**To:** design team
**Subject:** kick-off, six-wheeled reconnaissance ground robot

A supplier of search and training equipment to fire and civil-protection services wants a remote-controlled, six-wheeled ground robot. Crews send it into damaged buildings and under vehicles before people go in. We plan 200 a year.

**What it must do**
- Carry equipment in two module bays, with 10 kg of payload in all, up to 5 kg a bay. Each bay supplies 24 V at 1 A, a serial line and two video lines.
- Be delivered with a day and thermal camera head in one bay. The other gets a powered mount that raises an inert training dummy, 42 to 44 mm in diameter and about 200 mm long, from level to at least 60 degrees within 4 s.
- See ahead by day and in darkness, see behind, hear, and report position and heading.
- Reach 13 km/h on the flat, climb a 30 degree slope with full payload, and turn on the spot.
- Stop and hold on that slope if power or radio link fails.
- Run for two hours at an average draw of 75 W.

**Limits**
- At most 620 mm long and 460 mm wide; at most 170 mm high with the bays empty.
- At least 20 mm of ground clearance.
- At most 15 kg with both modules, so that one person can carry it.
- Rain, dust and mud.
- Wheels, battery and modules change without tools.
- It joins the customer's 2.4 GHz mesh radio network.

**Our means**
We mill, turn, saw, cut and bend sheet, print plastics and assemble in house. Regular suppliers do plastic and rubber moulding, casting, forging, extrusion, gear cutting, heat treatment, coating, springs, circuit boards and wiring.

**Design reasoning**

## What slope, turn and speed ask of each side

1. **Design weight.** I budget 11 kg for the robot and 1.4 kg for its two modules. I add the 10 kg payload on top, the pessimistic reading: 22.4 kg, or 220 N.
2. **Slope.** 220 N x sin 30° is 110 N, and rolling resistance of 8% adds 15 N. On 75 mm wheel radius, shared by two sides, that is 4.7 N m a side.
3. **Turn on the spot.** Front and rear wheels scrub sideways. With friction of 0.7, 4/6 x 220 N x 0.7 x 0.2 m / 0.35 m x 0.075 m gives 4.4 N m a side. Rolling drag on a hard floor brings it to about 4.6 N m.

## Six wheels inside 460 mm

4. **Wheels.** They are 150 mm across, under the 170 mm height limit. Axles stand 200 mm apart, which leaves 50 mm between tyres. Track is 350 mm.
5. **Skid steering, no suspension.** Steered wheels lose on width. Turned 30 degrees, a 150 x 46 mm wheel reaches 34 mm further inward, and the lip round the hull's seam is 4 mm away. The robot would grow from 416 to about 476 mm. The rigid axles mean that a wheel can lift on rough ground.
6. **One motor a side, with belts joining its three wheels.** With six hub motors, a side standing on one wheel would have only a sixth of the robot's torque there. Belts send the whole side's torque to whichever wheel grips.
7. **Motor positions.** Motor, gearhead, brake and encoder are 135 mm long. Two in line would fill the 273 mm between the side plates and leave no room for pulleys and clutches. One therefore drives the left front shaft and the other the right middle shaft. The tail stays free for the bays.

## From motor to tyre

8. **Gearmotor.** 0.3 N m x 21 x 0.81 efficiency gives 5.1 N m, against 4.7 needed; the peak is 8 N m. 11,200 rpm / 21 is 533 rpm, or 15 km/h.
9. **Belts and clutch.** Ten AT5 teeth in mesh on a 16 mm belt carry 700 N. At a pitch radius of 15.9 mm that is 11 N m. A friction hub set to 9 N m slips first. Its Oldham disc accepts 1 mm of offset, because belt pull bends the shaft's free end by an estimated 0.5 mm.
10. **Axle cartridges.** Each 12 mm shaft of hardened stainless 420 runs in two 6001 bearings, 25 mm apart, in a turned aluminium housing with a lip seal. The outer bearing's middle is only 7 mm from the tyre's centre plane, so wheel load bends the shaft little.
11. **Wheel latch.** A 10 mm hexagon carries torque, and a push-button ball-lock pin holds the wheel on.
12. **Brakes.** Springs apply them and the drive supply lifts them, so any loss of power stops the robot. They hold 0.3 x 21 = 6.3 N m a side; the slope needs 4.1. Each driver also lets its brake fall 50 ms after its last command, and the main board stops commanding when no valid radio message has come for 0.5 s. At 15 km/h the robot rolls 2.3 m in that time.

## A frame for forces, a skin for weather and radio

13. **Separate frame.** Two 4.76 mm aluminium side plates fix the axle distances that the belts depend on. Polyamide swells with moisture, so the shells do not set them. An all-metal hull would screen the internal antennas.
14. **Shells.** They are 3 mm glass-filled polyamide, parted at axle height. The finished running gear drops into half-round notches in the lower shell.
15. **Rear tie.** The bays run through at the rear axle and leave no room for a cross member. A 31.75 x 6.35 mm bar under the belly joins the side plates and carries the rear of both slot plates.
16. **Sealing.** The rims leave 2 mm for 3 mm foam. Membrane vents equalise pressure.

## Bays and tilting mount

17. **Module fit.** Tapered rails centre a module within 0.2 mm per side, so its 8-pole plug meets the socket. A key pin prevents reversed fitting, and two D-ring screws hold it.
18. **Tilt drive.** The solid acetal dummy weighs about 0.4 kg, centred 119 mm from the pivot: 0.47 N m when level. A worm gearmotor of 1.2 N m through 60:20 teeth gives 3.6 N m; I rate it at 3. A spur gearmotor would need a brake, whereas the worm holds by itself. Its 2 N m slip clutch limits knocks to 6 N m at the pivot.

## Energy, heat and wiring

19. **Battery.** Seven cells in series and two in parallel give 25.2 V x 6 Ah = 151 Wh. The pack hangs in a belly pocket on two captive D-ring screws, over an aluminium skid plate. Its voltage falls from 29.4 V full to 17.5 V empty, so a 24 V converter on the power board feeds each bay. From an empty pack, both bays and the 5 V supply draw (48 + 15) W / 0.88 efficiency / 17.5 V = 4.1 A, through a 6.3 A fuse.
20. **Heat.** The motor drivers sit on aluminium spreaders screwed to the middle cross member. The frame leads heat out through the cartridges.
21. **Cables.** There are 39. Battery wires are 5 mm², driver feeds 3.3 and motor phases 2.5. Leads to the tail pass over the middle motor into the spine between the bays, or through clips clear of the belts.
22. **Sensing.** The nose holds a 110 degree camera with white and infrared lamps, and a microphone. A rear camera, satellite receiver and compass complete the set. The compass lies in the tail handle, away from the drive motors.

## Making 200 a year

- **Moulded PA6-GF30:** shells, nose cover, wheels, battery case (flame-retardant grade) and module tubs. The shells have 0.6 degrees of draft. Their frame holes are drilled in a jig afterwards, with room for swelling.
- **Moulded rubber:** tyres, bonded to the wheels.
- **Printed PA12:** camera bezel, camera hood, tilt deck and battery lid. Their volume does not justify moulds.
- **6061 aluminium:** side plates are laser-cut, then bored and tapped; cross members, lugs and ties are sawn from bar; housings are turned.
- **Gears:** a stainless sector and a brass pinion, both hobbed.
- **Foam gaskets:** cut from sheet; the strip under the nose cover is bought.
- **Bought:** gearmotors, clutches, belts, pulleys, bearings, seals, cells, 24 V converters, cameras, radio, processor, connectors and screws.

## Assembly and service

1. Fit inserts, vent, battery socket, rear camera and slot plates to the lower shell.
2. Pin and screw the frame together on the bench.
3. Push in the six cartridges from outside. Slide each belt on with its two pulleys, then fit tensioners and clutches.
4. Drop in the gearmotors, and add spreaders and drivers.
5. Lower the frame into the shell, and fit belly screws and rear tie.
6. Fit radio, processor, bezel, tray, boards and cables.
7. Lay the gaskets, and close upper shell and nose cover.
8. Fit modules, wheels and battery.

The nose cover gives access to the sockets on the boards' front edges; to take a board out, the upper shell comes off too. It must also come off before a cartridge is drawn, because a circlip on the shaft's inner end holds the pulleys.

## Check against the brief

The model does not yet include the larger battery that this table requires before release: it still has the 151 Wh pack with its present pocket.

| Target | Verdict |
|---|---|
| 620 x 460 mm | Met: 555 x 416 mm, over hull tail and latch buttons |
| 170 mm high, bays empty | Met: 150 mm |
| 20 mm clearance | Met: 26 mm, under the skid plate. The larger cells that two hours' running asks for, 3 mm thicker in two layers, could take up to 6 mm of it. That would leave 20 mm and nothing for the tyres' squash, so the new pocket must take the height upward; to be measured under full payload |
| 15 kg | Met by budget: 12.4 kg, or 12.7 with the larger cells named below; to be weighed |
| 10 kg payload, 30 degree slope | Motor heat and grip to be tested: 4.7 of 5 N m rated, or 4.8 with the larger cells, is close on an estimated rolling resistance; the 8 N m peak covers a short climb |
| Turn on the spot | Short turns met on torque: at friction 0.7 with all weight on the four end wheels, 6.8 of the 8 N m peak. Lasting turns not shown: with all six wheels loaded, 4.6 of 5 N m rated hangs on that estimated friction; motor heat and grippier ground to be tested |
| 13 km/h | Met: 15 km/h at the motor's rated speed and 24 V; 13 km/h needs 20.7 V, which the pack gives until it is nearly empty |
| Hold on slope | Met on torque: 6.3 N m against 4.1, or 4.2 with the larger cells; grip and the stop on a lost link to be tested |
| Two hours at 75 W | Not met with cold or aged cells: 151 Wh against 150 leaves no reserve. Before release the pack must change to 21700 cells of 4 Ah, 202 Wh and about 0.3 kg heavier. Its wider, taller pocket must rise into the hull between the front belts, with board tray, tray posts and battery screws moved to suit; fit and running time to be tested |
| Tilt 60 degrees in 4 s | Met: 70 degrees, at 24 degrees a second |
| Bay supply and signals | Signals provided. 24 V met on rating: the battery's own voltage would reach 7 x 4.2 = 29.4 V when full, so each bay has a converter for 9 to 36 V in and 1.25 A out; its 1 A in a hot hull to be tested |
| Vision, sound, position, heading | Provided; the rear camera has no lamp |
| Mesh radio | A 2.4 GHz mesh module is fitted; whether it joins this network is open until the customer names the protocol. Range to be tested |
| Rain, dust, mud | To be tested |
| Tool-free changes | Met for wheels, battery and modules |

Weak spots that stay open:
- I claim no drop rating; the customer must say whether crews need one.
- The thermal camera's axis passes only 7 mm above the nose deck, which hides the ground for nearly 5 m ahead. The hood must carry it higher.
- The printed tilt deck flexes. I estimate that the gear mesh opens by 0.24 mm at 3 N m, of 2 mm engagement; tooth wear is to be tested.
- The hull seal depends on foam ends pressed together by hand on sealant. If they leak under spray, one-piece gaskets must replace the strips.

design.py (build123d, millimetres) builds the pieces and their assembly, and ends with product, the parts list, where each made piece names the folder of its shop programs. Part 1 of 4:

FILE: design.py
"""Six-wheeled skid-steered reconnaissance robot, with a camera module and a tilting inert dummy in its two slots."""

import functools
import math

from build123d import *


# ---- Running gear. The nose points to -y; left is -x.
WHEEL_R = 75
AXLE_Z = WHEEL_R
WHEELBASE = 200
AXLES = (-WHEELBASE, 0, WHEELBASE)
TRACK = 350
SIDES = (-1, 1)
STATIONS = [(side, y) for side in SIDES for y in AXLES]
DRIVEN = [STATIONS[0], STATIONS[4]]  # the gearmotors are too long to share one axle
CLEAR = {2.2: 2.5, 2.5: 2.9, 3: 3.4, 3.5: 3.9, 4: 4.5, 5: 5.5, 6: 6.6}  # clearance holes
COARSE = {2.5: 3.1, 4: 4.8, 5: 5.8}  # the same where a shell meets the frame: drilled in a jig after moulding, and wide enough for the polyamide's swelling
PILOT = {2.2: 1.7, 2.9: 2.3, 3.5: 2.8}  # holes for thread-forming screws
SINK = 2.24  # countersink over screw diameter, ISO 10642

# ---- Hull. Its halves part at the axles' height, and their heights are measured from there.
HULL_X, EDGE_R, RIDGE_X, FOOT_X = 146, 4, 113, 85
WALL, DRAFT, TALL = 3, 0.6, 50
LEAN = math.tan(math.radians(DRAFT))
SHUT_OFF = 3.5  # the lean of an opening's edges, where the mould's halves shut on each other
SHUT_LEAN = math.tan(math.radians(SHUT_OFF))
ROOT_R, BOSS_R, STEP_R = WALL / 2, 1, 0.5  # inside corners of the mouldings: at the shells' walls, at bosses and thinner walls, and at ribs and shallow steps
NOOK_R, INNER_FOOT_X = 2.2, FOOT_X + 1  # the corner between a post and its wall, and half the width of the flat that the slot walls stand on
GASKET_T, GASKET_W, RIM = 3, 2.6, 1  # closed-cell foam; each rim stops RIM short of the parting, which squeezes it by a third
THIN_GASKET_T, THIN_GASKET_GAP = 2, 1.3  # the same under the nose cover, round the windows and on the battery
BUTT = 0.5  # how far a strip's end is pressed into the next gasket
HEM_T, HEM_PLAY, HEM_TOP, HEM_FOOT = 1.4, 0.4, 3.5, -2  # a lip round the upper shell drops over the lower one, centres it and covers the gasket
# Side outlines from nose to tail, (y, height): along the deck, along the shoulder's ridge and along the outer edge
UPPER = (
    ((-255, 0), (-253, 11), (-247, 21), (-236, 30), (-223, 36), (-206, 38), (-142, 38), (-95, 35), (-50, 33), (0, 32), (50, 31), (100, 31), (145, 31), (195, 31), (220, 29), (243, 25), (262, 19), (274, 11), (278, 0)),
    ((-257, 0), (-255, 13), (-247, 26), (-234, 37), (-218, 44), (-198, 47), (-146, 46), (-95, 41), (-50, 44), (0, 47), (50, 44), (100, 41), (145, 44), (190, 47), (218, 43), (241, 32), (260, 21), (272, 11), (276, 0)),
    ((-245, 0), (-243, 12), (-237, 24), (-228, 33), (-215, 39), (-198, 41), (-146, 40), (-95, 37), (-50, 39), (0, 41), (50, 39), (100, 38), (145, 39), (195, 41), (216, 39), (231, 32), (242, 22), (248, 11), (250, 0)),
)
BELLY, FLAT_BELLY = 41, (6, 13)  # its depth, and the points between which it runs straight
LOWER = (
    ((-255, 0), (-253, 10), (-247, 19), (-236, 29), (-221, 37), (-203, 40), (-172, BELLY), (-95, BELLY), (-50, BELLY), (0, BELLY), (50, BELLY), (100, BELLY), (160, BELLY), (215, BELLY), (233, 37), (248, 29), (262, 19), (274, 11), (278, 0)),
    ((-257, 0), (-254, 11), (-247, 22), (-235, 33), (-219, 42), (-198, 47), (-160, 47), (-95, 47), (-50, 47), (0, 47), (50, 47), (100, 47), (150, 47), (200, 47), (224, 43), (243, 33), (260, 21), (272, 11), (276, 0)),
    ((-245, 0), (-243, 12), (-237, 24), (-228, 33), (-215, 39), (-198, 41), (-150, 41), (-95, 41), (-50, 41), (0, 41), (50, 41), (100, 41), (145, 41), (195, 41), (216, 39), (231, 32), (242, 22), (248, 11), (250, 0)),
)
FLANK = ((0, 0), (0.25, 0.08), (0.5, 0.33), (0.75, 0.67), (1, 1))  # share of the width and of the rise, from deck to ridge
SHOULDER = ((0, 0), (1 / 3, 0.17), (2 / 3, 0.5), (1, 1))  # likewise, from ridge to edge
FLOOR = WALL - BELLY

# Module slots, open right through at the tail, where they leave a handle
SLOT_IN, SLOT_OUT, SLOT_FRONT, SLOT_REAR = 12, 81, 35, 262
GRIP_OUT, GRIP_FRONT = 93, 219
SLOT_X = (SLOT_IN + SLOT_OUT) / 2
SLOT_FLOOR_END = 214
SLOT_OUTLINE = ((SLOT_IN, SLOT_FRONT, 2), (SLOT_OUT, SLOT_FRONT, 2), (SLOT_OUT, GRIP_FRONT, 4.5), (GRIP_OUT, GRIP_FRONT, 5), (GRIP_OUT, SLOT_REAR, 16), (SLOT_IN, SLOT_REAR, 6))
EARS, EAR_D, EAR_TOP = [(side * 89, 236) for side in SIDES], 11, 21

# Nose cover, nose plate and the openings for camera and lamps
SEAM = ((70, -117), (111, -155), (111, -275))
SEAM_GAP = 0.2
LEDGE, LEDGE_T, SEAM_GASKET_W = 6.5, 2.2, 6
NOSE_PLATE, NOSE_PLATE_Y, NOSE_PLATE_CLIP, NOSE_PLATE_T = (100, 66), -176, 11, 1.5
NOSE_PLATE_SEAT = 37
NOSE_SCREWS = [(side * 36, y) for side in SIDES for y in (-177, -198)]
NOSE_CEILING, NOSE_BOSS_FOOT = NOSE_PLATE_SEAT + 1 - WALL, 26.5
CAMERA_WINDOW, IR_WINDOW, IR_X, LAMP_D, LAMP_X = (56, 18), (20, 14), 54, 20, 79
REAR_CAMERA_D, REAR_CAMERA_L, REAR_CAMERA_Y, REAR_CAMERA_H = 8, 26, 276, -7

# Screw wells
WELL_D, LUG_WELL_D, WELL_WALL, WELL_FLOOR = 7.6, 8.4, 2.3, 2.5
COVER_WELLS = [(side * x, y) for side in SIDES for x, y in ((73, -162), (36, -247))]
SHELL_WELLS = [(side * x, y) for side in SIDES for x, y in ((82, -59), (126, -245))] + [(0, 224)]
LUG_WELLS = ((RIDGE_X, -200, -200), (RIDGE_X, -12, 0), (133, 104, 104), (RIDGE_X, 172, 160))  # x, y, and the y of the lug's middle
EDGE_WELL_Y, EDGE_WELL_D, EDGE_SEAT = -98, 6.2, 22
DECK_SCREWS, DECK_SEAT = [(side * x, 103) for side in SIDES for x in (7, 86.5)], 30.7
POST_D, POST_WALL, DECK_BOSS_D = {3: 9.6, 4: 10.6}, 2, 7.4
STOP_D = {3: 6.4, 4: 9}  # the posts' heads bridge the gasket's gap, so that the screws clamp solid plastic
BEZEL_WELLS = COVER_WELLS[1::2]  # here the bezel's web does so
CORNER_WELLS = SHELL_WELLS[1::2]  # their posts grow out of the nose's wall
INSERT_L = {3: 5, 4: 8}
SWITCH_AT, NOTCH_X, NOTCH_W, NOTCH_FLOOR = (-133, -72), -127, 16, 23

# ---- Frame
PLATE_T, PLATE_OUT, PLATE_R, PLATE_TOP, PLATE_BOTTOM = 4.76, 141.5, 36, 29.5, -33  # 1.1 clear of the shells' walls
PLATE_IN = PLATE_OUT - PLATE_T
DOWEL_D, DOWEL_L, DOWEL_RIDGE_D = 3, 10, 3.08  # ISO 8745 in H7: its grooved half grips one piece, and its plain half locates the other
CROSS_W, CROSS_T, CROSS_TOP, CROSS_SCREW_Y, CROSS_DOWEL_Y = 44.45, 6.35, -25, 8, 16
CROSS_BOTTOM = CROSS_TOP - CROSS_T
CROSS_HOLE_X = 70
LUG_W, LUG_T, LUG_L, LUG_SCREW_Y, LUG_DOWEL_Y, LUG_TOP = 31.75, 7.938, 30, 6, 12, PLATE_TOP
LOW_LUG_Y = 105  # it draws off the heat of radio or processor
LUGS = [(y, LUG_TOP - LUG_T) for _, _, y in LUG_WELLS] + [(LOW_LUG_Y, PLATE_BOTTOM)]
BELLY_SCREWS = [(side * CROSS_HOLE_X, y) for side in SIDES for y in AXLES[:2]]
# The slots leave no room for a cross member at the rear axle, so a tie under the belly joins a foot on each side plate and carries both slot plates
TIE_L, TIE_W, TIE_T, TIE_Y, TIE_TOP, TIE_SCREW_X = 266, 31.75, 6.35, 196, 0.5 - BELLY, (111, 126)
TIE_FOOT_L, TIE_FOOT_T, TIE_FOOT_H, TIE_FOOT_SCREW_H, TIE_FOOT_SCREW_Y = 32, 15.875, TIE_TOP + WALL, -28.5, 8
TIE_SCREWS = [(side * x, TIE_Y) for side in SIDES for x in TIE_SCREW_X]
TIE_RING, TIE_RING_SEAT = (6, 1.5), (9.2, 1.15)  # O-ring and its recess
CLIP_Y, CLIP_REACH, CLIP_BORE, CLIP_T = 12, 8.5, 3.8, 1  # cable clips on the middle lugs
LUG_HOLES = sorted({(PLATE_IN - x, way * (y - middle)) for x, y, middle in LUG_WELLS for way in SIDES})
CLAMP_X, CLAMP_W, CLAMP_L, CLAMP_GAP, CLAMP_SCREW_Y, SADDLE_SCREW_Y = -35, 19, 58, 1, 25, 16
CAP_EAR, CAP_R = 15, 24.5

# ---- Axle cartridge, as distances from the hull's middle but for the flange
BEARING_D, BEARING_BORE, BEARING_W, RING_D = 28, 12, 8, 17.1  # 6001
BEARING_X = (139, 164)
HOUSING_IN, HOUSING_OUT, HOUSING_BORE, LIP_D = 137.5, 180.8, 28.01, 24  # H7 bore: the outer rings carry a standing load, and slide in
SPIGOT_D, BARREL_D, NOSE_D, FLANGE_D, FLANGE_X, FLANGE_T = 36, 65, 36, 74, 147, 2
NOTCH_D, FLANGE_GASKET_BORE = BARREL_D + 4 * RIM, BARREL_D - 1  # the shells close on a foam ring round the barrel
FLANGE_GASKET_D = FLANGE_GASKET_BORE + 2 * GASKET_T
FLANGE_SCREWS = [(up * 22, way * 17) for up in SIDES for way in SIDES]  # height, and distance along the hull
BORE_GROOVE_D, BORE_GROOVE_W, OUTER_SPACER_D = 29.4, 1.3, 27.9  # DIN 472
SEAL_D, SEAL_W, SEAL_X = 30, 5, 175.3  # H8 seat with a shoulder
TRACK_D, TRACK_END, NECK_D, NECK_W = 11.95, 180.5, 9.8, 2  # the bearing passes freely over the seal's h11 track; a cone leads the lip onto it
SEAT_D, SHANK_D, COLLAR_D, CLIP_GROOVE_D, CLIP_GROOVE_W = 12.01, 11.97, 15, 11.5, 1.1  # k6 seats, DIN 471 groove
STUB_END, DRIVE_END, HEX_X, SHAFT_TIP, HEX_AF, HEX_PLAY = 90, 75.5, 183, 201, 10, 0.12
LATCH_D, LATCH_DEPTH, LATCH_GROOVE_D, LATCH_GROOVE = 5, 16, 6.2, (5, 8)
KEY_W, KEY_SEAT, KEYWAY_W, KEYWAY_TO, KEY_L, CLUTCH_KEY_L = 4, 2.5, 4.07, 7.8, 16, 10  # DIN 6885
PULLEY_TEETH, PULLEY_D, BELT_PITCH, TOOTH_DEPTH, TOOTH_W = 20, 30.6, 5, 1.2, (3.6, 2.5)  # AT5: ten teeth in mesh on a 16 mm belt carry 700 N, or 11 N m
PULLEY_L, PULLEY_BOSS, PULLEY_BOSS_D, PULLEY_FLANGE_D, PULLEY_FLANGE_T = 23, 3, 17, 36, 1
PULLEY_X = (BEARING_X[0] - PULLEY_L / 2, BEARING_X[0] - 1.5 * PULLEY_L)  # middles of the rear and the front belt's pulleys
CLIP_X = BEARING_X[0] - 2 * PULLEY_L
CLUTCH_KEY_X = DRIVE_END + 7.5
BELT_W, BELT_BACK = 16, 1.5
ROLLER_D, ROLLER_L, ROLLER_AT = 26, 42.6, 57  # it runs inside the belt, behind the middle of its lower span
ROLLER_Y = [way * WHEELBASE / 2 + ROLLER_AT for way in SIDES]
POST_BORE, POST_D_RUN, POST_L, POST_HEAD_AF, POST_HEAD_T = 18, 17.88, 43, 19, 2.5
ROLLER_H, POST_THROW, POST_TURNS = -6.6, 5, (90, 115)  # the eccentric, and how far the front and the rear one are turned from slack
POST_BOLTS = [(y - POST_THROW * math.sin(a), ROLLER_H - POST_THROW * math.cos(a)) for y, a in zip(ROLLER_Y, map(math.radians, POST_TURNS))]
SPACER_D, SPACER_BORE = 15.875, 12.1

# ---- Gearmotor and clutch
# 0.3 N m x 21 x 0.81 gives 5 N m at 15 A, and 23 A give 8 N m; a turn on the spot with 10 kg aboard takes 4.6, and a 30 degree slope 4.7
MOTOR_D, GEARHEAD_X, GEARHEAD_L, MOTOR_L, BRAKE_D, BRAKE_L, ENCODER_L, GEAR_RATIO = 42, 48, 50, 63, 39, 14, 8, 21
MOTOR_X = GEARHEAD_X - GEARHEAD_L
PILOT_D, PILOT_L, FACE_PCD, OUTPUT_L = 28, 3, 35, 21
FACE_SCREWS = [(u * FACE_PCD / math.sqrt(8), v * FACE_PCD / math.sqrt(8)) for u in SIDES for v in SIDES]
BRACKET_T, BRACKET_R, BRACKET_DOWEL_Y = 9.525, CROSS_W / 2, 7
BRACKET_X = GEARHEAD_X + BRACKET_T / 2
CLUTCH_D, CLUTCH_HUB_D, CLUTCH_X, CLUTCH_END, CLUTCH_SCREW_X = 38, 24, 58, 91, (62, 86)
TONGUE_X, TONGUE, TONGUE_PLAY = GEARHEAD_X + OUTPUT_L, (8, 4), 0.2

# ---- Wheel and tyre, along the axle from the tyre's middle
TYRE_W, RIM_R, RIM_T, RIM_LIP_R, RIM_LIP_T = 46, 65, 3, 66.5, 2
SPOKES, SPOKE_T, SPOKE_BACK, WHEEL_PARTING = 15, 2.8, -14, 10
SPOKE_ROOT_R, SPOKE_RUN_OUT = 1.2, 0.1  # the spokes' fillets, which run out along rim and hub as low ribs
HUB_D, HUB_INSERT_D, HUB_INSERT_L, SKIRT_R, SKIRT_T = 26, 19, SHAFT_TIP - HEX_X, 22, 2.6
HUB_Z = HEX_X - TRACK / 2
HUB_LIP, HUB_LIP_BORE = 3, 6.5  # moulded over the insert's outer end; only the latch passes it, so a wheel goes on one way round
ROWS, TREAD_ROOT, CROWN, ROW_SHIFT = 18, 70.5, 0.6, 7
SHOULDER_BLOCK, SIPE, MIDDLE_BLOCK, MIDDLE_BLOCK_Z, TREAD_RIB_R = (15, 11.5), (4.5, 2), (13, 6), 4.2, 73

# ---- Battery and electronics, heights from the parting
POCKET, POCKET_Y, POCKET_TOP, POCKET_KEY_R = (156, 79), -116, -3.5, 16  # one large corner keys the battery
BATTERY_PLAY, BATTERY_H, CASE_T, CASE_WALL = 0.6, 40, 2, 2.2
BATTERY_EAR_W, BATTERY_EAR_SEAT, BATTERY_EAR_T, BATTERY_SCREW_X = 20, -34, 4, 87
BATTERY_SCREW_L, BATTERY_WAIST, BATTERY_INSERT_DEPTH, RETAINER = 14, (3, 9), 5, (7, 3, 0.8)  # captive screws, which serve as handles
BATTERY_GAP = 0.5
BATTERY_BOTTOM = POCKET_TOP - BATTERY_GAP - BATTERY_H
LID_REBATE = THIN_GASKET_GAP - BATTERY_GAP
EAR_Z = BATTERY_EAR_SEAT - BATTERY_BOTTOM
CELL_D, CELL_L, CELL_PITCH, CELLS, PACK_AT, HOLDER_R, GUARD_BOARD = 18.6, 65.3, 19, 7, (-75, -35), 2, (100, 4, 30)  # the largest 18650
PLUG_RIB_X, PLUG_RIB_Y, PLUG_RIB_T, SKID_BOSS, TERMINAL_X, TERMINAL_H, CASE_VENT_Z, CASE_VENT_D = 68.2, 14.5, 1.6, (8, 7), 70.5, 8, 18, 3
CRUSH_GAP, SKID_T, SKID_RAMP, SKID_ANGLE = 2, 3.04, 13, 20
SKID = [size - 2 * BATTERY_PLAY for size in POCKET]
SKID_SCREWS = [(side * 71.8, way * 17) for side in SIDES for way in SIDES]
CONTACT, CONTACT_X, CONTACT_Y, PLUG_H = (10, 30), 67, 9, 10
SOCKET_FLANGE, SOCKET_FLANGE_T, SOCKET_H = (14, 52), 2, 9.5
SOCKET_SCREWS = [(CONTACT_X, POCKET_Y + way * 21) for way in SIDES]
DRIVER, DRIVER_AT = (74, 42), [(side * 39, -50.5) for side in SIDES]
SPREADER_T, SPREADER_TAIL = 4.76, 20  # its tail lies under the middle cross member
SPREADER_SCREWS = [(way * 23, 35.5) for way in SIDES]
SPREADER_H = CROSS_BOTTOM - SPREADER_T
DRIVER_HOLES, PAD_GAP = [(way * 33, side * 17) for way in SIDES for side in SIDES], 3
DRIVER_H = SPREADER_H + SPREADER_T + PAD_GAP
BOARD_T = 1.6
TRAY, TRAY_Y, TRAY_T, MOUNT_D, MOUNT_H = (182, 78), -113, 1.9, 8, 6
TRAY_POSTS = [(side * 84.5, way * 20) for side in SIDES for way in SIDES]
TRAY_H = RIM + MOUNT_H
CARD, CARD_X, STANDOFF_L = (84, 72), 44, 8
CARD_HOLES = [(way * 38, side * 32) for way in SIDES for side in SIDES]
CARD_H = TRAY_H + STANDOFF_L
CONVERTER, CONVERTER_AT = (25.4, 25.4, 10.2), [(side * 15, -8) for side in SIDES]  # one for each slot, from the power board's middle
# Sockets by the middle of their mouths: on the boards' edges, facing out, or upright on the board
MAIN_REAR = {"processor": -21, "right slot": -1.6, "rear camera": 10.3, "left driver": 19, "right driver": 27.7}
MAIN_FRONT = {"left lamp": -16.5, "right lamp": -6.5, "camera": 3, "microphone": 11, "power": 24.3}
MAIN_LEFT, MAIN_RECEIVER, MAIN_COMPASS = {"radio": -6, "left slot": 14}, (32, -16), (33, 8)
POWER_REAR, POWER_FRONT = {"switch": -29.5, "left driver": -17, "right driver": -2, "battery": 22}, -22
DRIVER_SOCKETS = {"supply": (-32, -6.5), "phases": (0, 17.3), "sensors": (20, -17.5), "control": (-22.5, -17.5), "brake": (32, -8.5)}
LAMP_SOCKET, TILT_SOCKETS = (5, 0), {"module": (14, -8), "motor": (-2, -11)}
UNIT, UNIT_AT, UNIT_SCREW_Y, UNIT_PAD_X = (24, 68, 10), (104, LOW_LUG_Y), 30, 109  # processor and radio, in the sponsons
UNIT_H = PLATE_BOTTOM + LUG_T + PAD_GAP
COMPASS, COMPASS_X, COMPASS_H = (16, 7, 2), -50, -5  # in the handle, 150 mm from the nearest motor
VENT_AT, VENT_SEAT, VENT_CUP_D = (100, -30), -38.5, 16  # sunk into the flank, behind the ridge
MICROPHONE_X, MICROPHONE_SIZE, SOUND_PORT_D, MICROPHONE_LEAD_D = 20, (6, 3), 2.5, 2  # it lies right behind a port in the camera's pane
ANTENNA, ANTENNA_Y, ANTENNA_H = (50, 14, 1), (68, 150), 16
BEZEL_Y, BEZEL_T, BEZEL, BEZEL_NOSE, PANE_T, GUIDE_T, PANE_RIM = -237, 3, (182, 26), 13.5, 2, 15, 2.8
BEZEL_TIP = BEZEL_T + BEZEL_NOSE
MICROPHONE_SEAT = BEZEL_TIP - PANE_T - MICROPHONE_SIZE[1]
LAMP_BOARD, LAMP_BOARD_X, LAMP_BOARD_GAP, LAMP_SCREWS = (46, 24), 67, 3, ((-1, 8), (-1, -8))
CAMERA_SCREW_X, RECEIVER, THERMAL_PAD, DRIVER_PAD, DRIVER_PAD_Y = 15, (35, 35, 5), (36, 14, 3.5), (42, 14, 3.5), 6.5

# ---- Modules, across from the slot's middle; heights from the floor
SLOT_PLATE_T, SLOT_PLATE_W = 6.35, 63
SLOT_SCREWS, SLOT_TIE_SCREWS = ([(side * 22, y) for side in SIDES] for y in (75, TIE_Y))
RAIL_Y, RAIL_W, RAIL_PLAY, RAIL_KNEE, RAIL_TOP = (80, 185), 12, 0.2, -22, -4  # tapered rails centre a module on its socket
KEY_PIN_AT, KEY_PIN, KEY_GROOVE = (10, 200), (5, 14), (7, 26, 8.2)  # a module that is turned round stands on this pin, and its screws don't reach
MODULE_W, MODULE_FRONT, MODULE_REAR, MODULE_TOP, MODULE_WALL, LID_T = 64, 42, 213, 78.5, 2, 2.5
MODULE_Z = AXLE_Z + FLOOR + SLOT_PLATE_T
LID_TOP = MODULE_TOP + LID_T
LID_GASKET_W, LID_GASKET_R, TUB_TOP = 3, 1, MODULE_TOP - THIN_GASKET_GAP  # foam, which follows the printed lids between their screws
TUB_STOP_D = {2.9: 5.2, 3.5: 6.2, 5: 7.6}  # by screw: the posts' heads bridge the gasket's gap
TUB_NOOK_R = 1.6  # between a post and the wall
TUB_POST_D, TUB_PILOT_L = {2.9: 7.6, 3.5: 9, 5: 10}, {2.9: 9, 3.5: 16.5}  # by screw
THUMB_SCREWS, THUMB_SEAT = ((21, 54), (-21, 206.5)), LID_TOP + 2
LID_SCREWS = [(way * x, y) for way, y in ((1, MODULE_FRONT + 5), (-1, MODULE_REAR - 5)) for x in (-27, 7)] + [(27, 62.5)]
FOOT_SCREWS, FOOT_TOP, FOOT_END, FOOT_SCREW_L = ((-26.5, 67), (-26.5, 125), (26.5, 134)), LID_TOP + 2, 5, 19  # before and behind the pivot
DRAIN_D, DRAIN_Y = 4, (MODULE_FRONT + MODULE_REAR) / 2
PLUG_X, PLUG_W, PLUG_FLANGE_W, PLUG_Z, PLUG_FOOT, PLUG_NOSE = -12, 14, 20, 62, 51, (11, 9)
HOOD_W = 59
HOOD = ((88, LID_TOP), (101, 177), (138, 180), (196, 101), (196, LID_TOP))
DAY_LENS, THERMAL_LENS = (85, 152), (76, 120)  # both look level, over the deck
DAY_CAMERA_L, THERMAL_CAMERA_L, MODULE_SCREW_L = 40, 52, 45
LENS_BARREL_D, LENS_D, DAY_BARREL_L, THERMAL_BARREL_L = 33, 25, 20, 24
PIVOT, TILT, TILT_RANGE = (100, 96), 60, (0, 70)
BUSH_X, BUSH_L, BUSH_D, CHEEK_R, TILT_SHAFT_D, TILT_FLAT = (-22, 12), 9, 12, 12, 10, 4.2  # the bushes' flanges, left and right
BUSH_FREE_D = BUSH_D + 0.1  # polymer bushes come oversize and are pressed in
TILT_FLAT_X, TILT_SQUARE, TILT_RING, TILT_GROOVE = (-17, 7), 7, (7.5, 1.5), (7.5, 14.5, 2)  # O-ring, and its groove's diameter, start and width
MODULE_M, SECTOR_TEETH, PINION_TEETH, BACKLASH, MESH_ANGLE = 1, 60, 20, 0.1, 240
SECTOR_T, SECTOR_X, SECTOR_SPAN, SECTOR_HUB_R = 4.76, BUSH_X[1] + BUSH_L + 0.4, (-66, 18), 8.5  # it ends in tooth gaps, and stays clear of its case when the tube lies on the hull or the cradle on the deck
# The sector runs in a closed case on the deck, which opens only into the sealed tub
GEAR_CASE_X, GEAR_CASE = (18.5, MODULE_W / 2), ((65.5, LID_TOP), (65.5, 109, 4), (105.3, 109, 8), (123.4, LID_TOP))
GEAR_ROOM_X, GEAR_ROOM = (BUSH_X[1] + BUSH_L, 29.6), ((67.5, MODULE_TOP - 1.5), (67.5, 107, 2), (104.2, 107, 6), (123.5, MODULE_TOP - 1.5))
CASE_PLUG_D = 10
PINION_W, PINION_HUB_D, PINION_HUB_L, WORM_SHAFT_D, WORM_FLAT = 6, 14, 6.5, 6, 2.5
CENTRES = MODULE_M * (SECTOR_TEETH + PINION_TEETH) / 2
PINION_AT = (PIVOT[0] + CENTRES * math.cos(math.radians(MESH_ANGLE)), PIVOT[1] + CENTRES * math.sin(math.radians(MESH_ANGLE)))
WORM_BOX, WORM_BOX_X, WORM_NOSE, WORM_SCREWS = (46, 31, 22), 9.5, 15, [(y, z) for y in (-6, 27) for z in (-9, 9)]
WORM_MOTOR, WORM_SHAFT_L = (24.4, 39), 17
WORM_WALL_T, WORM_WALL_BORE = 4, 8  # the gearbox is screwed by its output face to a wall under the right cheek, close to the mesh
TILT_BOARD, TILT_BOARD_Y, TILT_BOARD_GAP, TILT_BOARD_SCREWS = (44, 34), 179, 4, ((-18, -13), (18, 13))
# Cradle and dummy: along the tube from the pivot, and out from the pivot
TUBE_OFFSET, CRADLE_W, CRADLE_FACE, CRADLE_BACK, CRADLE_CORNER = 41, 66, 8, -28, 5
CRADLE_ARM, CRADLE_SHOULDER, LOBE_R, CRADLE_POCKET, CRADLE_SCREW_X = (BUSH_X[0] + 1.2, BUSH_X[1] - 1.2), 16.5, 10, (44, 18), (-12, 2)
RING_OD, RING_T, RING_PCD, RING_SCREWS = 66, 8, 60.4, 12
RING_GAP = 0.2  # the ring stands off the cradle, and so bears on the collar's lip
COLLAR_LIP_D, COLLAR_LIP_T, COLLAR_BASE_D, COLLAR_TOP_D, COLLAR_L, COLLAR_BORE, COLLAR_FLOOR, COLLAR_BREAK = 55.6, 3, 53, 47, 34, 38, 6, 0.5
TUBE_D, TUBE_HEAD_D, TUBE_TIP, TUBE_STEP, TUBE_NOSE_R, TUBE_GAP = 42, 44, 217, 120, 12, 2.5

BOTTOM = (Align.CENTER, Align.CENTER, Align.MIN)
TOP = (Align.CENTER, Align.CENTER, Align.MAX)
X, Y, Z = Vector(1, 0, 0), Vector(0, 1, 0), Vector(0, 0, 1)


# ================================================================ Shapes that several pieces share


def outline(corners):
    """A face through corners (x, y) or (x, y, radius)."""
    with BuildSketch(mode=Mode.PRIVATE) as sketch:
        with BuildLine():
            Polyline(*(c[:2] for c in corners), close=True)
        make_face()
        for c in corners:
            if len(c) > 2:
                fillet(sketch.vertices().sort_by_distance((c[0], c[1], 0))[0], c[2])
    face = sketch.face()
    return face if face.normal_at().Z > 0 else -face


def rounded_box(size, radius, x=0, y=0):
    """A rectangular face with round corners."""
    return outline([(x + u * size[0] / 2, y + v * size[1] / 2, radius) for u, v in ((-1, -1), (1, -1), (1, 1), (-1, 1))])


def grown(face, by):
    """A face with its edge moved out."""
    face = Face(face.outer_wire().offset_2d(by)) if by else face
    return face if face.normal_at().Z > 0 else -face


def drafted(face, wide, narrow, at=0, by=0):
    """A prism from height wide to height narrow, with the mould's draft; at height `at` it is `by` larger than face."""
    way = math.copysign(1, narrow - wide)
    ends = [grown(face, by + LEAN * way * (at - z)).outer_wire().moved(Pos(0, 0, z)) for z in (wide, narrow)]
    return Solid.make_loft(ends, ruled=True)


def pin(x, y, d, wide, narrow, at):
    """A drafted round from height wide to height narrow, d across at height `at`."""
    way = math.copysign(1, narrow - wide)
    return Solid.make_cone(d / 2 + LEAN * way * (at - wide), d / 2 + LEAN * way * (at - narrow), abs(narrow - wide), Plane((x, y, wide), z_dir=Z * way))


def eased(body, way, radius):
    """A prism with the edge of its upper (1) or lower (-1) end rounded."""
    return body.fillet(radius, body.faces().sort_by(Axis((0, 0, 0), Z * way))[-1].edges())


def disc(x, y, d):
    return Pos(x, y) * Face(Wire.make_circle(d / 2))


def with_posts(face, posts, radius, way=1):
    """A wall's outline with the posts (x, y, diameter) that stand against its outside (1) or inside (-1), blended in."""
    with BuildSketch(mode=Mode.PRIVATE) as sketch:
        add(grown(face, way * radius))
        add([disc(x, y, d + 2 * radius) for x, y, d in posts], mode=Mode.ADD if way > 0 else Mode.SUBTRACT)
    return grown(sketch.face(), -way * radius)


def rooted(room, walls, radius):
    """A moulding's room less walls or bosses, with a fillet at their roots. Their edges in the parting stay sharp."""
    with BuildPart(mode=Mode.PRIVATE) as rest:
        add(room)
        add(walls, mode=Mode.SUBTRACT)
        fillet([edge for edge in rest.edges(Select.NEW) if abs((edge @ 0.5).Z) > 0.01], radius)
    return rest.part


def tongue(notch, end, out, way):
    """A notch's room, which ends outside its wall in a face that leans, so that the cavity shuts on it from above (1) or below (-1)."""
    return notch.split(Plane(end, z_dir=out + Z * way * SHUT_LEAN), Keep.BOTTOM)


def rod(start, way, d, length):
    return Solid.make_cylinder(d / 2, length, Plane(start, z_dir=way))


def slab(z0, z1, reach=400):
    return Solid.make_box(2 * reach, 2 * reach, abs(z1 - z0), Plane((-reach, -reach, min(z0, z1))))


def turned(corners):
    """A body about z through corners (radius, z) or (radius, z, corner radius)."""
    return Solid.revolve(Plane.XZ * outline(corners), 360, Axis.Z)


def countersink(at, way, d):
    """A countersunk clearance hole that starts at a face and goes along way."""
    return Plane(at, z_dir=way) * turned([(0, 0), (SINK * d / 2, 0), (CLEAR[d] / 2, (SINK * d - CLEAR[d]) / 2), (CLEAR[d] / 2, 10), (0, 10)])


def tapped(at, way, d, thread, depth):
    """A blind tapped hole, with the tap drill's hole and point beyond the thread."""
    core = {2.5: 2.05, 3: 2.5, 4: 3.3, 5: 4.2, 6: 5}[d] / 2
    return Plane(at, z_dir=way) * turned([(0, 0), (d / 2, 0), (d / 2, thread), (core, thread), (core, depth), (0, depth + 0.6 * core)])


def reamed(at, way):
    """A blind hole for half a dowel, with the drill's hole and point beyond it."""
    r, depth, core = DOWEL_D / 2, DOWEL_L / 2 + 1, DOWEL_D / 2 - 0.1
    return Plane(at, z_dir=way) * turned([(0, 0), (r, 0), (r, depth), (core, depth), (core, depth + 0.5), (0, depth + 0.5 + 0.6 * core)])


def hollowed(skin, room):
    with BuildPart() as piece:
        add(skin)
        add(room, mode=Mode.SUBTRACT)
    return piece.part


# ================================================================ Hull


def between(a, b, share):
    return [(p[0] + (q[0] - p[0]) * share, p[1] + (q[1] - p[1]) * share) for p, q in zip(a, b)]


def hull_section(points, knots, x, depth, lean, way):
    """The hull's outline at x, depth inside its skin. The curve is level at every crest, dip and flat."""
    steps = [Vector(b[0] - a[0], b[1] - a[1]).normalized() for a, b in zip(points, points[1:])]
    ways = [Vector(0.05, 1).normalized(), *(X if a.Y * b.Y <= 0 else (a + b).normalized() for a, b in zip(steps, steps[1:])), Vector(0.05, -1).normalized()]
    points = [(y + w.Y * depth, max(h - w.X * depth, 0)) for (y, h), w in zip(points, ways)]
    runs = [math.dist(a, b) / (v - u) for a, b, u, v in zip(points, points[1:], knots, knots[1:])]
    rates = [runs[0], *map(min, runs, runs[1:]), runs[-1]]
    spots = [Vector(x - lean * h, y, way * h) for y, h in points]
    slopes = [Vector(-lean * w.Y, w.X, way * w.Y) * r for w, r in zip(ways, rates)]
    spline = lambda part: Edge.make_spline(spots[part], slopes[part], parameters=knots[part], scale=False)
    if way > 0:
        return Wire([spline(slice(None))])
    first, last = FLAT_BELLY
    return Wire([spline(slice(first + 1)), Edge.make_line(spots[first], spots[last]), spline(slice(last, None))])


@functools.cache
def hull_body(way, wall=0):
    """The upper (1) or lower (-1) half of the hull as a solid, or the room inside a wall: deck, flanks, shoulders and edges, lofted across."""
    deck, ridge, edge = UPPER if way > 0 else LOWER
    knots = [sum(map(math.dist, ridge[:k], ridge[1 : k + 1])) for k in range(len(ridge))]
    radius = max(EDGE_R - wall, 1)
    edge_x = HULL_X - wall - radius
    foot_x = INNER_FOOT_X if wall else FOOT_X
    flank = [(between(deck, ridge, rise), max(FOOT_X + (RIDGE_X - FOOT_X) * run, foot_x), wall, 0) for run, rise in FLANK]
    shoulder = [(between(ridge, edge, rise), RIDGE_X + (edge_x - RIDGE_X) * run, wall, LEAN * run) for run, rise in SHOULDER]
    corner = [(edge, edge_x + radius * math.sin(a), wall + radius * (1 - math.cos(a)), LEAN) for a in map(math.radians, (0, 30, 60, 90))]
    lofts = [[hull_section(deck, knots, side * foot_x, wall, 0, way) for side in SIDES]]
    lofts += [[hull_section(points, knots, side * x, depth, side * lean, way) for points, x, depth, lean in zone] for zone in (flank, shoulder, corner) for side in SIDES]
    faces = [face for sections in lofts for face in Shell.make_loft(sections).faces()]
    faces += [Face(sections[-1].close()) for sections in lofts[-2:]]
    rim = [edge for face in faces for edge in face.edges() if abs((edge @ 0.5).Z) < 1e-4]
    return Solid(Shell([*faces, Face(Wire(rim))])).fix()


def slot_face(side):
    return outline([(side * x, y, radius) for x, y, radius in SLOT_OUTLINE])


def slot_wall_face(side, wall, post_d):
    """The back of a slot's wall, with the posts of its two deck screws."""
    return with_posts(grown(slot_face(side), wall), [(x, y, post_d) for x, y in DECK_SCREWS if x * side > 0], NOOK_R)


def cover_face(inset=0):
    return grown(outline([*((x, y, 8) for x, y in SEAM), *((-x, y, 8) for x, y in SEAM[::-1])]), -inset)


def window_face(size, inset=0):
    """An opening that straddles the parting, its ends drafted both ways."""
    w, h, radius = size[0] / 2 - inset, size[1] / 2 - inset, max(3.5 - inset, 0.6)
    end = w - SHUT_LEAN * h
    return outline([(w, 0), (end, h, radius), (-end, h, radius), (-w, 0), (-end, -h, radius), (end, -h, radius)])


def nose_openings(inset=0):
    """Camera window, infrared windows and lamps, side by side."""
    lamp = Face(Wire.make_circle(LAMP_D / 2 - inset))
    return [window_face(CAMERA_WINDOW, inset), *(Pos(side * IR_X, 0) * window_face(IR_WINDOW, inset) for side in SIDES), *(Pos(side * LAMP_X, 0) * lamp for side in SIDES)]


def nose_notches(way):
    return [tongue(Solid.extrude(Plane.XZ.offset(-BEZEL_Y + 10) * face, Y * -16), (0, BEZEL_Y - 24, 0), -Y, way) for face in nose_openings()]


def rim_notches(way):
    """Half rounds for the six cartridges."""
    return [tongue(rod((side * (HULL_X - 6), y, 0), X * side, NOTCH_D, 13), (side * (HULL_X + 4), y, 0), X * side, way) for side, y in STATIONS]


def well(x, y, foot, d=WELL_D):
    """A screw well that stands on height foot: its hollow, and the boss round it."""
    seat = foot + WELL_FLOOR
    return pin(x, y, d, TALL, seat, seat), pin(x, y, d + 2 * WELL_WALL, TALL, foot, foot)


def rim_well(x, y):
    """A well over an insert of the lower shell, with its moulded hole. Its boss runs on through the parting."""
    foot = RIM - 0.3
    return well(x, y, foot)[0] + rod((x, y, RIM - 0.5), Z, CLEAR[4], WELL_FLOOR + 1), pin(x, y, WELL_D + 2 * WELL_WALL, TALL, -1, foot)


def frame_wells():
    """The upper shell's wells that stand on the frame: place, foot, diameter and screw."""
    return [(side * x, y, LUG_TOP, LUG_WELL_D, 4) for side in SIDES for x, y, _ in LUG_WELLS] + [(side * (PLATE_OUT - PLATE_T / 2), EDGE_WELL_Y, EDGE_SEAT, EDGE_WELL_D, 2.5) for side in SIDES]


def hem(gaps):
    """The lip round the rim, but for the given gaps: a slab for the outside, and the ring of it that hangs below the rim."""
    rim = hull_body(1).faces().filter_by(GeomType.PLANE).sort_by(Axis.Z)[0]
    box = rim.bounding_box()
    stretch = lambda u, v: Matrix([[1 + u, 0, 0, 0], [0, 1 + v, 0, -v * box.center().Y], [0, 0, 1, 0], [0, 0, 0, 1]])
    inside, outside = (Face(rim.outer_wire().transform_geometry(stretch(2 * by / box.size.X, 2 * by / box.size.Y))) for by in (HEM_PLAY, HEM_PLAY + HEM_T))
    with BuildPart(mode=Mode.PRIVATE) as plate:
        extrude(Pos(0, 0, HEM_FOOT) * outside, HEM_TOP - HEM_FOOT, dir=Z)
        extrude([Pos(0, 0, HEM_FOOT) * gap for gap in gaps], TALL, dir=Z, mode=Mode.SUBTRACT)
    return plate.part, plate.part - Solid.extrude(Pos(0, 0, -TALL) * inside, Z * 2 * TALL)


def insert_hole(x, y, screw):
    """The seat of a heat-set insert under the parting."""
    return rod((x, y, RIM + 1), -Z, screw + 1, INSERT_L[screw] + 2 * RIM + 2)


def post_core(x, y, screw):
    """Hollows an insert's post from the belly, and leaves a floor that keeps water out."""
    top = -INSERT_L[screw] - 2 - POST_WALL
    return pin(x, y, POST_D[screw] - 2 * POST_WALL, -TALL, top, top)


def switch_notch():
    return rounded_box((40, NOTCH_W), NOTCH_W / 2 - 0.5, NOTCH_X - 20, SWITCH_AT[1])


def beyond_rim(way):
    return slab(-way * TALL, way * RIM)


@functools.cache
def upper_shell_form():
    """The upper shell's outside, and the room inside it."""
    wells = [rim_well(x, y) for x, y in SHELL_WELLS] + [well(*place) for *place, _ in frame_wells()]
    hem_slab, hem_ring = hem([cover_face(-0.5), *(Pos(side * (HULL_X + 4), y) * Face.make_rect(10, FLANGE_D + 2) for side, y in STATIONS)])
    slots = [drafted(slot_face(side), TALL, -1) - pin(*ear, EAR_D, -2, EAR_TOP, 0) for side, ear in zip(SIDES, EARS)]
    rebate = [drafted(cover_face(), TALL, -1) - hull_body(1, WALL + THIN_GASKET_GAP), drafted(cover_face(LEDGE), TALL + 1, -2)]
    ledge = drafted(cover_face(), TALL, -1, by=2) - hull_body(1, WALL + THIN_GASKET_GAP + LEDGE_T)
    switch = eased(drafted(switch_notch(), TALL, NOTCH_FLOOR, NOTCH_FLOOR), -1, STEP_R) + rod((*SWITCH_AT, NOTCH_FLOOR + 1), -Z, 8.2, WALL + 1.2)
    deck_holes = [pin(x, y, CLEAR[3], DECK_SEAT + 1, -1, 0) + rod((x, y, DECK_SEAT), Z, 6.2, 3) for x, y in DECK_SCREWS] + [pin(x, y, CLEAR[3], EAR_TOP + 1, -1, 0) for x, y in EARS]
    with BuildPart() as skin:
        add([hull_body(1), hem_slab])
        add([*slots, *rebate, switch, *deck_holes, *(hollow for hollow, _ in wells)], mode=Mode.SUBTRACT)
    slot_walls = [drafted(slot_wall_face(side, WALL, DECK_BOSS_D), TALL, -1) for side in SIDES]
    switch_seat = drafted(switch_notch(), TALL, NOTCH_FLOOR - WALL, NOTCH_FLOOR, WALL)
    *bosses, left_edge, right_edge = (boss for _, boss in wells)
    spine = bosses.pop(len(SHELL_WELLS) - 1)
    inside = hull_body(1, WALL)
    for walls, radius in ((slot_walls, ROOT_R), (bosses, BOSS_R), ([spine, switch_seat], STEP_R)):
        inside = rooted(inside, walls, radius)
    with BuildPart() as room:
        add(inside)
        add([ledge, left_edge, right_edge], mode=Mode.SUBTRACT)
        add([*rim_notches(1), beyond_rim(1) - hem_ring])
    return skin.part, room.part


def make_upper_shell():
    with BuildPart() as piece:
        add(hollowed(*upper_shell_form()))
        add([rod((x, y, foot - 0.2), Z, COARSE[screw], WELL_FLOOR + 1) for x, y, foot, _, screw in frame_wells()], mode=Mode.SUBTRACT)
    return piece.part


def nose_plate_face(play=0):
    w, h, c = NOSE_PLATE[0] / 2, NOSE_PLATE[1] / 2, NOSE_PLATE_CLIP
    quarter = [(w, h - c), (w - c, h)]
    half = quarter + [(-x, y) for x, y in quarter[::-1]]
    return grown(outline([(x, NOSE_PLATE_Y + y, 8) for x, y in half + [(-x, -y) for x, y in half]]), play)


def seam_wells():
    """Room for the two screws that stand in the nose cover's seam."""
    return [pin(side * RIDGE_X, LUG_WELLS[0][1], LUG_WELL_D + 0.8, TALL, LUG_TOP, LUG_TOP) for side in SIDES]


@functools.cache
def nose_cover_form():
    """The nose cover's outside, and the room inside it."""
    wells = [rim_well(x, y) for x, y in COVER_WELLS]
    inner, outer = IR_X - IR_WINDOW[0] / 2 - 1, LAMP_X + LAMP_D / 2 + 1
    windows = [(0, CAMERA_WINDOW[0] + 2), *((side * (inner + outer) / 2, outer - inner) for side in SIDES)]
    hem_slab, hem_ring = hem([Pos(x, UPPER[0][0][0]) * Face.make_rect(width, 12) for x, width in windows])
    seam = drafted(cover_face(SEAM_GAP), HEM_FOOT - 1, TALL, -1)
    with BuildPart() as skin:
        add([hull_body(1), hem_slab])
        add(seam, mode=Mode.INTERSECT)
        add(eased(drafted(nose_plate_face(STEP_R), TALL, NOSE_PLATE_SEAT, NOSE_PLATE_SEAT), -1, STEP_R), mode=Mode.SUBTRACT)
        add([hollow for hollow, _ in wells], mode=Mode.SUBTRACT)
        add(seam_wells(), mode=Mode.SUBTRACT)
        add([rod((x, y, NOSE_PLATE_SEAT + 1), -Z, 5, INSERT_L[4] + 2) for x, y in NOSE_SCREWS], mode=Mode.SUBTRACT)
    with BuildPart() as room:
        add(rooted(hull_body(1, WALL), [boss for _, boss in wells] + [pin(x, y, STOP_D[4], TALL, NOSE_BOSS_FOOT, NOSE_BOSS_FOOT) for x, y in NOSE_SCREWS], BOSS_R))
        add([*nose_notches(1), beyond_rim(1) - (hem_ring & seam)])
    return skin.part, room.part


def make_nose_cover():
    return hollowed(*nose_cover_form())


def battery_screws():
    return [(side * BATTERY_SCREW_X, POCKET_Y) for side in SIDES]


def pocket_face():
    w, h = POCKET[0] / 2, POCKET[1] / 2
    return outline([(-w, -h, 4), (w, -h, 4), (w, h, POCKET_KEY_R), (-w, h, 4)])


def slot_room(side):
    """A slot in the lower shell: its floor is filleted to its walls, and ends before the handle."""
    with BuildPart(mode=Mode.PRIVATE) as room:
        add(drafted(slot_face(side), 0.5, -TALL))
        with Locations((0, 0, FLOOR)):
            Box(2 * HULL_X, 2 * SLOT_FLOOR_END, TALL, align=TOP, mode=Mode.SUBTRACT)
        fillet([edge for edge in room.edges(Select.NEW) if (edge @ 0.5).Y < SLOT_FLOOR_END - 1], ROOT_R)
    return room.part


def slot_rail(side, way, y):
    """A rib on a slot's wall, which leads a module down to the middle."""
    near, wall = MODULE_W / 2 - LEAN * (TUB_TOP - MODULE_Z) + RAIL_PLAY, (SLOT_OUT - SLOT_IN) / 2 + 0.5
    seat = FLOOR + SLOT_PLATE_T
    levels = [(h, near + LEAN * (h - seat)) for h in (FLOOR - 1, RAIL_KNEE)] + [(RAIL_TOP, wall)]
    return Solid.make_loft([Pos(side * SLOT_X + way * (x + wall + 1) / 2, y, h) * Wire.make_rect(wall + 1 - x, RAIL_W - 2 * LEAN * h) for h, x in levels], ruled=True)


def frame_holes():
    """Where the frame's screws pass the lower shell: place, the height of the wall's outside, and screw."""
    return [(x, y, CROSS_BOTTOM - WALL, 4) for x, y in BELLY_SCREWS] + [(x, y, TIE_TOP, 5) for x, y in TIE_SCREWS] + [(side * SLOT_X + x, y, TIE_TOP, 4) for side in SIDES for x, y in SLOT_TIE_SCREWS]


def unit_screws():
    return [(side * UNIT_AT[0], UNIT_AT[1] + way * UNIT_SCREW_Y) for side in SIDES for way in SIDES]


def plug_notch(top):
    """The U in a front wall that a module connector slides into, seen along y."""
    foot, mouth = PLUG_W / 2, PLUG_W / 2 + SHUT_LEAN * (top - PLUG_FOOT)
    return outline([(-foot, PLUG_FOOT), (foot, PLUG_FOOT), (mouth, top), (-mouth, top)])

@functools.cache
def lower_shell_form():
    """The lower shell's outside, and the room inside it"""
    pocket, flange = Pos(0, POCKET_Y) * pocket_face(), rounded_box(SOCKET_FLANGE, 3, CONTACT_X, POCKET_Y)
    ear_recess = rounded_box((2 * BATTERY_SCREW_X + BATTERY_EAR_W + 2, BATTERY_EAR_W + 2), BATTERY_EAR_W / 2, 0, POCKET_Y)
    floor_holes = [(side * SLOT_X + x, y, CLEAR[4]) for side in SIDES for x, y in SLOT_SCREWS] + [(side * SLOT_X, DRAIN_Y, DRAIN_D) for side in SIDES]
    belly_seat, insert_seat, socket_seat = CROSS_BOTTOM - WALL, BATTERY_EAR_SEAT + BATTERY_INSERT_DEPTH, POCKET_TOP + SOCKET_FLANGE_T
    battery_bay = [eased(drafted(pocket, -TALL, POCKET_TOP, POCKET_TOP), 1, ROOT_R), eased(drafted(ear_recess, -TALL + 1, BATTERY_EAR_SEAT, BATTERY_EAR_SEAT), 1, BOSS_R)]
    battery_bay += [pin(x, y, 6.4, BATTERY_EAR_SEAT - 1, insert_seat, insert_seat) + rod((x, y, insert_seat - 1), Z, 5, INSERT_L[4] + 2) for x, y in battery_screws()]
    battery_bay += [drafted(flange, POCKET_TOP - 1, socket_seat, socket_seat, 0.2), drafted(rounded_box(CONTACT, 1, CONTACT_X, POCKET_Y), POCKET_TOP, socket_seat + WALL + 0.5, socket_seat, 0.2)]
    battery_bay += [rod((x, y, socket_seat - 1), Z, 4, INSERT_L[3] + 1.5) for x, y in SOCKET_SCREWS]
    holes = [rod((x, y, -TALL), Z, d, TALL + FLOOR + 1) for x, y, d in floor_holes] + [eased(pin(x, y, 9, -TALL, belly_seat, belly_seat), 1, STEP_R) for x, y in BELLY_SCREWS]
    holes += [eased(pin(*VENT_AT, VENT_CUP_D, -TALL, VENT_SEAT, VENT_SEAT), 1, ROOT_R) + rod((*VENT_AT, VENT_SEAT - 1), Z, 8.2, WALL + 2)]
    channel = eased(drafted(rounded_box((TIE_L + 2, TIE_W + 2), 1.5, 0, TIE_Y), -TALL, TIE_TOP, TIE_TOP), 1, BOSS_R)
    pocket_posts = [(x, y, 4) for x, y in COVER_WELLS if (x, y) not in BEZEL_WELLS] + [(x, TRAY_Y + y, 3) for x, y in TRAY_POSTS]
    posts = pocket_posts + [(x, y, 4) for x, y in BEZEL_WELLS + SHELL_WELLS] + [(x, y, 3) for x, y in DECK_SCREWS + EARS]
    heads = [pin(x, y, STOP_D[screw], -RIM - 1, RIM, RIM) for x, y, screw in posts if (x, y) not in BEZEL_WELLS]
    heads += [drafted(flange, POCKET_TOP, socket_seat + WALL, socket_seat, WALL - 0.5), *(pin(x, y, 8.5, socket_seat, POCKET_TOP + SOCKET_H, socket_seat) for x, y in SOCKET_SCREWS)]  # the wall behind the socket's recess
    with BuildPart() as skin:
        add([hull_body(-1), *heads])
        add(battery_bay + holes + [channel] + [post_core(*post) for post in posts], mode=Mode.SUBTRACT)
    walls = [drafted(slot_wall_face(side, WALL - 0.3, POST_D[3]), -TALL, 1) for side in SIDES]
    walls += [drafted(with_posts(grown(pocket, WALL), [(x, y, POST_D[screw]) for x, y, screw in pocket_posts], NOOK_R), -TALL, 1)]
    bosses = [pin(x, y, POST_D[4], -TALL - 1, 2, 0) for x, y in BEZEL_WELLS + SHELL_WELLS if (x, y) not in CORNER_WELLS]
    bosses += [pin(x, y, 14, -TALL, CROSS_BOTTOM, CROSS_BOTTOM) for x, y in BELLY_SCREWS] + [pin(*VENT_AT, VENT_CUP_D + 2 * WALL, -TALL, VENT_SEAT + WALL, VENT_SEAT)]
    bosses += [pin(x, y, 6.5, -TALL, UNIT_H, UNIT_H) for x, y in unit_screws()]
    ear_roofs = eased(drafted(ear_recess, -TALL + 1, BATTERY_EAR_SEAT + WALL, BATTERY_EAR_SEAT, WALL), 1, BOSS_R + WALL)
    inside = hull_body(-1, WALL)
    for standing, radius in ((walls, ROOT_R), (bosses, BOSS_R), (ear_roofs, STEP_R)):
        inside = rooted(inside, standing, radius)
    pads = [drafted(rounded_box((HULL_X - SLOT_OUT - 6, TIE_W + 2 + 2 * WALL), 2, side * (HULL_X + SLOT_OUT - 4) / 2, TIE_Y), -TALL, TIE_FOOT_H, TIE_FOOT_H) for side in SIDES]
    pads += [pin(x, y, POST_D[4], -TALL - 1, 2, 0) for x, y in CORNER_WELLS]
    pads += [pin(x, y, POST_D[4], BATTERY_EAR_SEAT, insert_seat + INSERT_L[4] + 3, BATTERY_EAR_SEAT) for x, y in battery_screws()]
    pads += [drafted(rounded_box((8, POST_D[4] - 1), 1, x - math.copysign(5, x), y), BATTERY_EAR_SEAT, insert_seat + INSERT_L[4] + 2, BATTERY_EAR_SEAT) for x, y in battery_screws()]  # webs to the pocket
    seats = [rod((x, y, TIE_FOOT_H - TIE_RING_SEAT[1]), Z, TIE_RING_SEAT[0], WALL) for x, y in TIE_SCREWS]
    seats += [insert_hole(*post) for post in posts] + [pin(x, y, PILOT[2.9], UNIT_H + 1, UNIT_H - 14, UNIT_H - 3) for x, y in unit_screws()]
    slots = [slot_room(side) - pin(*ear, POST_D[3], -TALL - 1, 1, 0) - [slot_rail(side, way, y) for way in SIDES for y in RAIL_Y] for side, ear in zip(SIDES, EARS)]
    slots += [Solid.extrude(Pos(side * SLOT_X + PLUG_X, SLOT_FRONT + 1, -AXLE_Z) * (Plane.XZ * plug_notch(AXLE_Z + 0.3)), Y * -(WALL + 2)) for side in SIDES]
    with BuildPart() as room:
        add(inside)
        add(pads, mode=Mode.SUBTRACT)
        add([*slots, *seats, *rim_notches(-1), *nose_notches(-1), beyond_rim(-1) - heads])
    return skin.part, room.part


def make_lower_shell():
    with BuildPart() as piece:
        add(hollowed(*lower_shell_form()))
        add(rod((0, REAR_CAMERA_Y + 3, REAR_CAMERA_H), -Y, REAR_CAMERA_D + 0.2, 11), mode=Mode.SUBTRACT)
        add([rod((x, y, h - 0.5), Z, COARSE[screw], WALL + 1) for x, y, h, screw in frame_holes()], mode=Mode.SUBTRACT)
    return piece.part


def make_nose_plate():
    """The woven plate over the satellite aerial."""
    with BuildPart() as piece:
        extrude(nose_plate_face(), NOSE_PLATE_T)
        with Locations(*NOSE_SCREWS):
            Hole(CLEAR[4] / 2)
    return piece.part


def make_seam_gasket():
    """Foam strip from the roll, stuck along the ledge under the nose cover"""
    seat = WALL + THIN_GASKET_GAP
    with BuildPart() as piece:
        add(drafted(cover_face(0.1), TALL, RIM))
        add(hull_body(1, seat - THIN_GASKET_T), mode=Mode.INTERSECT)
        add([drafted(cover_face(0.1 + SEAM_GASKET_W), TALL + 1, -1), *seam_wells()], mode=Mode.SUBTRACT)
        add(hull_body(1, seat), mode=Mode.SUBTRACT)
    return piece.part


def strip(points):
    """A self-adhesive gasket strip along a line. Its ends press into the next gasket, on a dab of sealant, so that strips, rings and the bezel's gasket close one frame."""
    steps = [Vector(b[0] - a[0], b[1] - a[1]).normalized() for a, b in zip(points, points[1:])]
    mitres = [(a + b) / (1 + a.dot(b)) * GASKET_W / 2 for a, b in zip([steps[0], *steps], [*steps, steps[-1]])]
    left, right = ([(x - way * m.Y, y + way * m.X) for (x, y), m in zip(points, mitres)] for way in SIDES)
    with BuildPart() as piece:
        extrude(outline(left + right[::-1]), GASKET_T / 2, both=True)
    return piece.part


def rim_line(end):
    """The middle of the rim, from the deck's edge round the nose (0) or the tail (-1) to the nearest cartridge."""
    deck, ridge, edge = (points[end][0] for points in UPPER)
    inward = math.copysign(WALL / 2, -deck)
    flank = [(FOOT_X + (RIDGE_X - FOOT_X) * run, deck + (ridge - deck) * rise + inward) for run, rise in FLANK[1::3]]
    shoulder = [(RIDGE_X + (HULL_X - EDGE_R - RIDGE_X) * run, ridge + (edge - ridge) * rise + inward) for run, rise in SHOULDER[1:]]
    return [*flank, *shoulder, (HULL_X - WALL / 2 - 0.3, edge + 3 * inward), (HULL_X - WALL / 2 - 0.3, AXLES[end] - math.copysign(FLANGE_GASKET_D / 2 - BUTT, inward))]


def make_nose_gasket():
    return strip(rim_line(0))


def make_tail_gasket():
    right = [(FOOT_X, UPPER[0][-1][0] - WALL / 2), *rim_line(-1)]
    return strip([(-x, y) for x, y in right[::-1]] + right)


def make_side_gasket():
    return strip([(0, way * (WHEELBASE / 2 - FLANGE_GASKET_D / 2 + BUTT)) for way in SIDES])


def make_slot_gasket():
    with BuildPart() as piece:
        with BuildSketch():
            add(grown(slot_face(1), GASKET_W + 0.1))
            add(grown(slot_face(1), 0.1), mode=Mode.SUBTRACT)
            with Locations(*(at for at in DECK_SCREWS if at[0] > 0)):
                Circle(STOP_D[3] / 2 + 0.1, mode=Mode.SUBTRACT)
        extrude(amount=GASKET_T / 2, both=True)
    return piece.part


# ================================================================ Frame


def plate_holes(side):
    """A side plate's holes: tapped M4 and reamed for dowels as (y, height), and countersunk as (y, height, screw)."""
    cross = CROSS_TOP - CROSS_T / 2
    threads = [(y + along, up) for y in AXLES for up, along in FLANGE_SCREWS] + POST_BOLTS
    dowels = [(y + way * CROSS_DOWEL_Y, cross) for y in AXLES[:2] for way in SIDES] + [(y - side * LUG_DOWEL_Y, h + LUG_T / 2) for y, h in LUGS] + [(TIE_Y, TIE_FOOT_SCREW_H)]
    sunk = [(y + way * CROSS_SCREW_Y, cross, 3) for y in AXLES[:2] for way in SIDES] + [(y + way * LUG_SCREW_Y, h + LUG_T / 2, 3) for y, h in LUGS for way in SIDES]
    return threads, dowels, sunk + [(TIE_Y + way * TIE_FOOT_SCREW_Y, TIE_FOOT_SCREW_H, 4) for way in SIDES]


def plate_face(side):
    """A side plate's outline and windows; the left one dips under the main switch."""
    reach = FLANGE_SCREWS[-1][1]
    dip = [(EDGE_WELL_Y + 9, EDGE_SEAT, 3), (EDGE_WELL_Y + 9, PLATE_TOP, 3)]
    if side < 0:
        dip = [(SWITCH_AT[1] - 14, EDGE_SEAT, 3), (SWITCH_AT[1] - 14, -2, 6), (SWITCH_AT[1] + 14, -2, 6), (SWITCH_AT[1] + 14, PLATE_TOP, 3)]
    top = [(AXLES[0] - reach, PLATE_TOP), (EDGE_WELL_Y - 9, PLATE_TOP, 3), (EDGE_WELL_Y - 9, EDGE_SEAT, 3), *dip, (AXLES[2] + reach, PLATE_TOP)]
    with BuildSketch(mode=Mode.PRIVATE) as sketch:
        add(outline([*top, (AXLES[2], PLATE_BOTTOM), (AXLES[0], PLATE_BOTTOM)]))
        with Locations(*((y, 0) for y in AXLES)):
            Circle(PLATE_R)
        add([rounded_box((44, 38), 10, -138, -1), rounded_box((104, 32), 10, 90, -4)], mode=Mode.SUBTRACT)
    return sketch.face()


def side_plate(side):
    """x runs along the hull and y up; the outer face is on top of the right plate and under the left one."""
    threads, dowels, sunk = plate_holes(side)
    with BuildPart() as piece:
        extrude(plate_face(side), PLATE_T, dir=Z)
        with Locations(*((y, 0) for y in AXLES)):
            Hole(SPIGOT_D / 2)
        with Locations(*threads):
            Hole(2)
        with Locations(*dowels):
            Hole(DOWEL_D / 2)
        add([countersink((y, h, PLATE_T * (side > 0)), Z * -side, d) for y, h, d in sunk], mode=Mode.SUBTRACT)
        add(tapped((EDGE_WELL_Y, EDGE_SEAT, PLATE_T / 2), -Y, 2.5, 9, 11), mode=Mode.SUBTRACT)
    return piece.part


def make_left_side_plate():
    return side_plate(-1)


def make_right_side_plate():
    return side_plate(1)
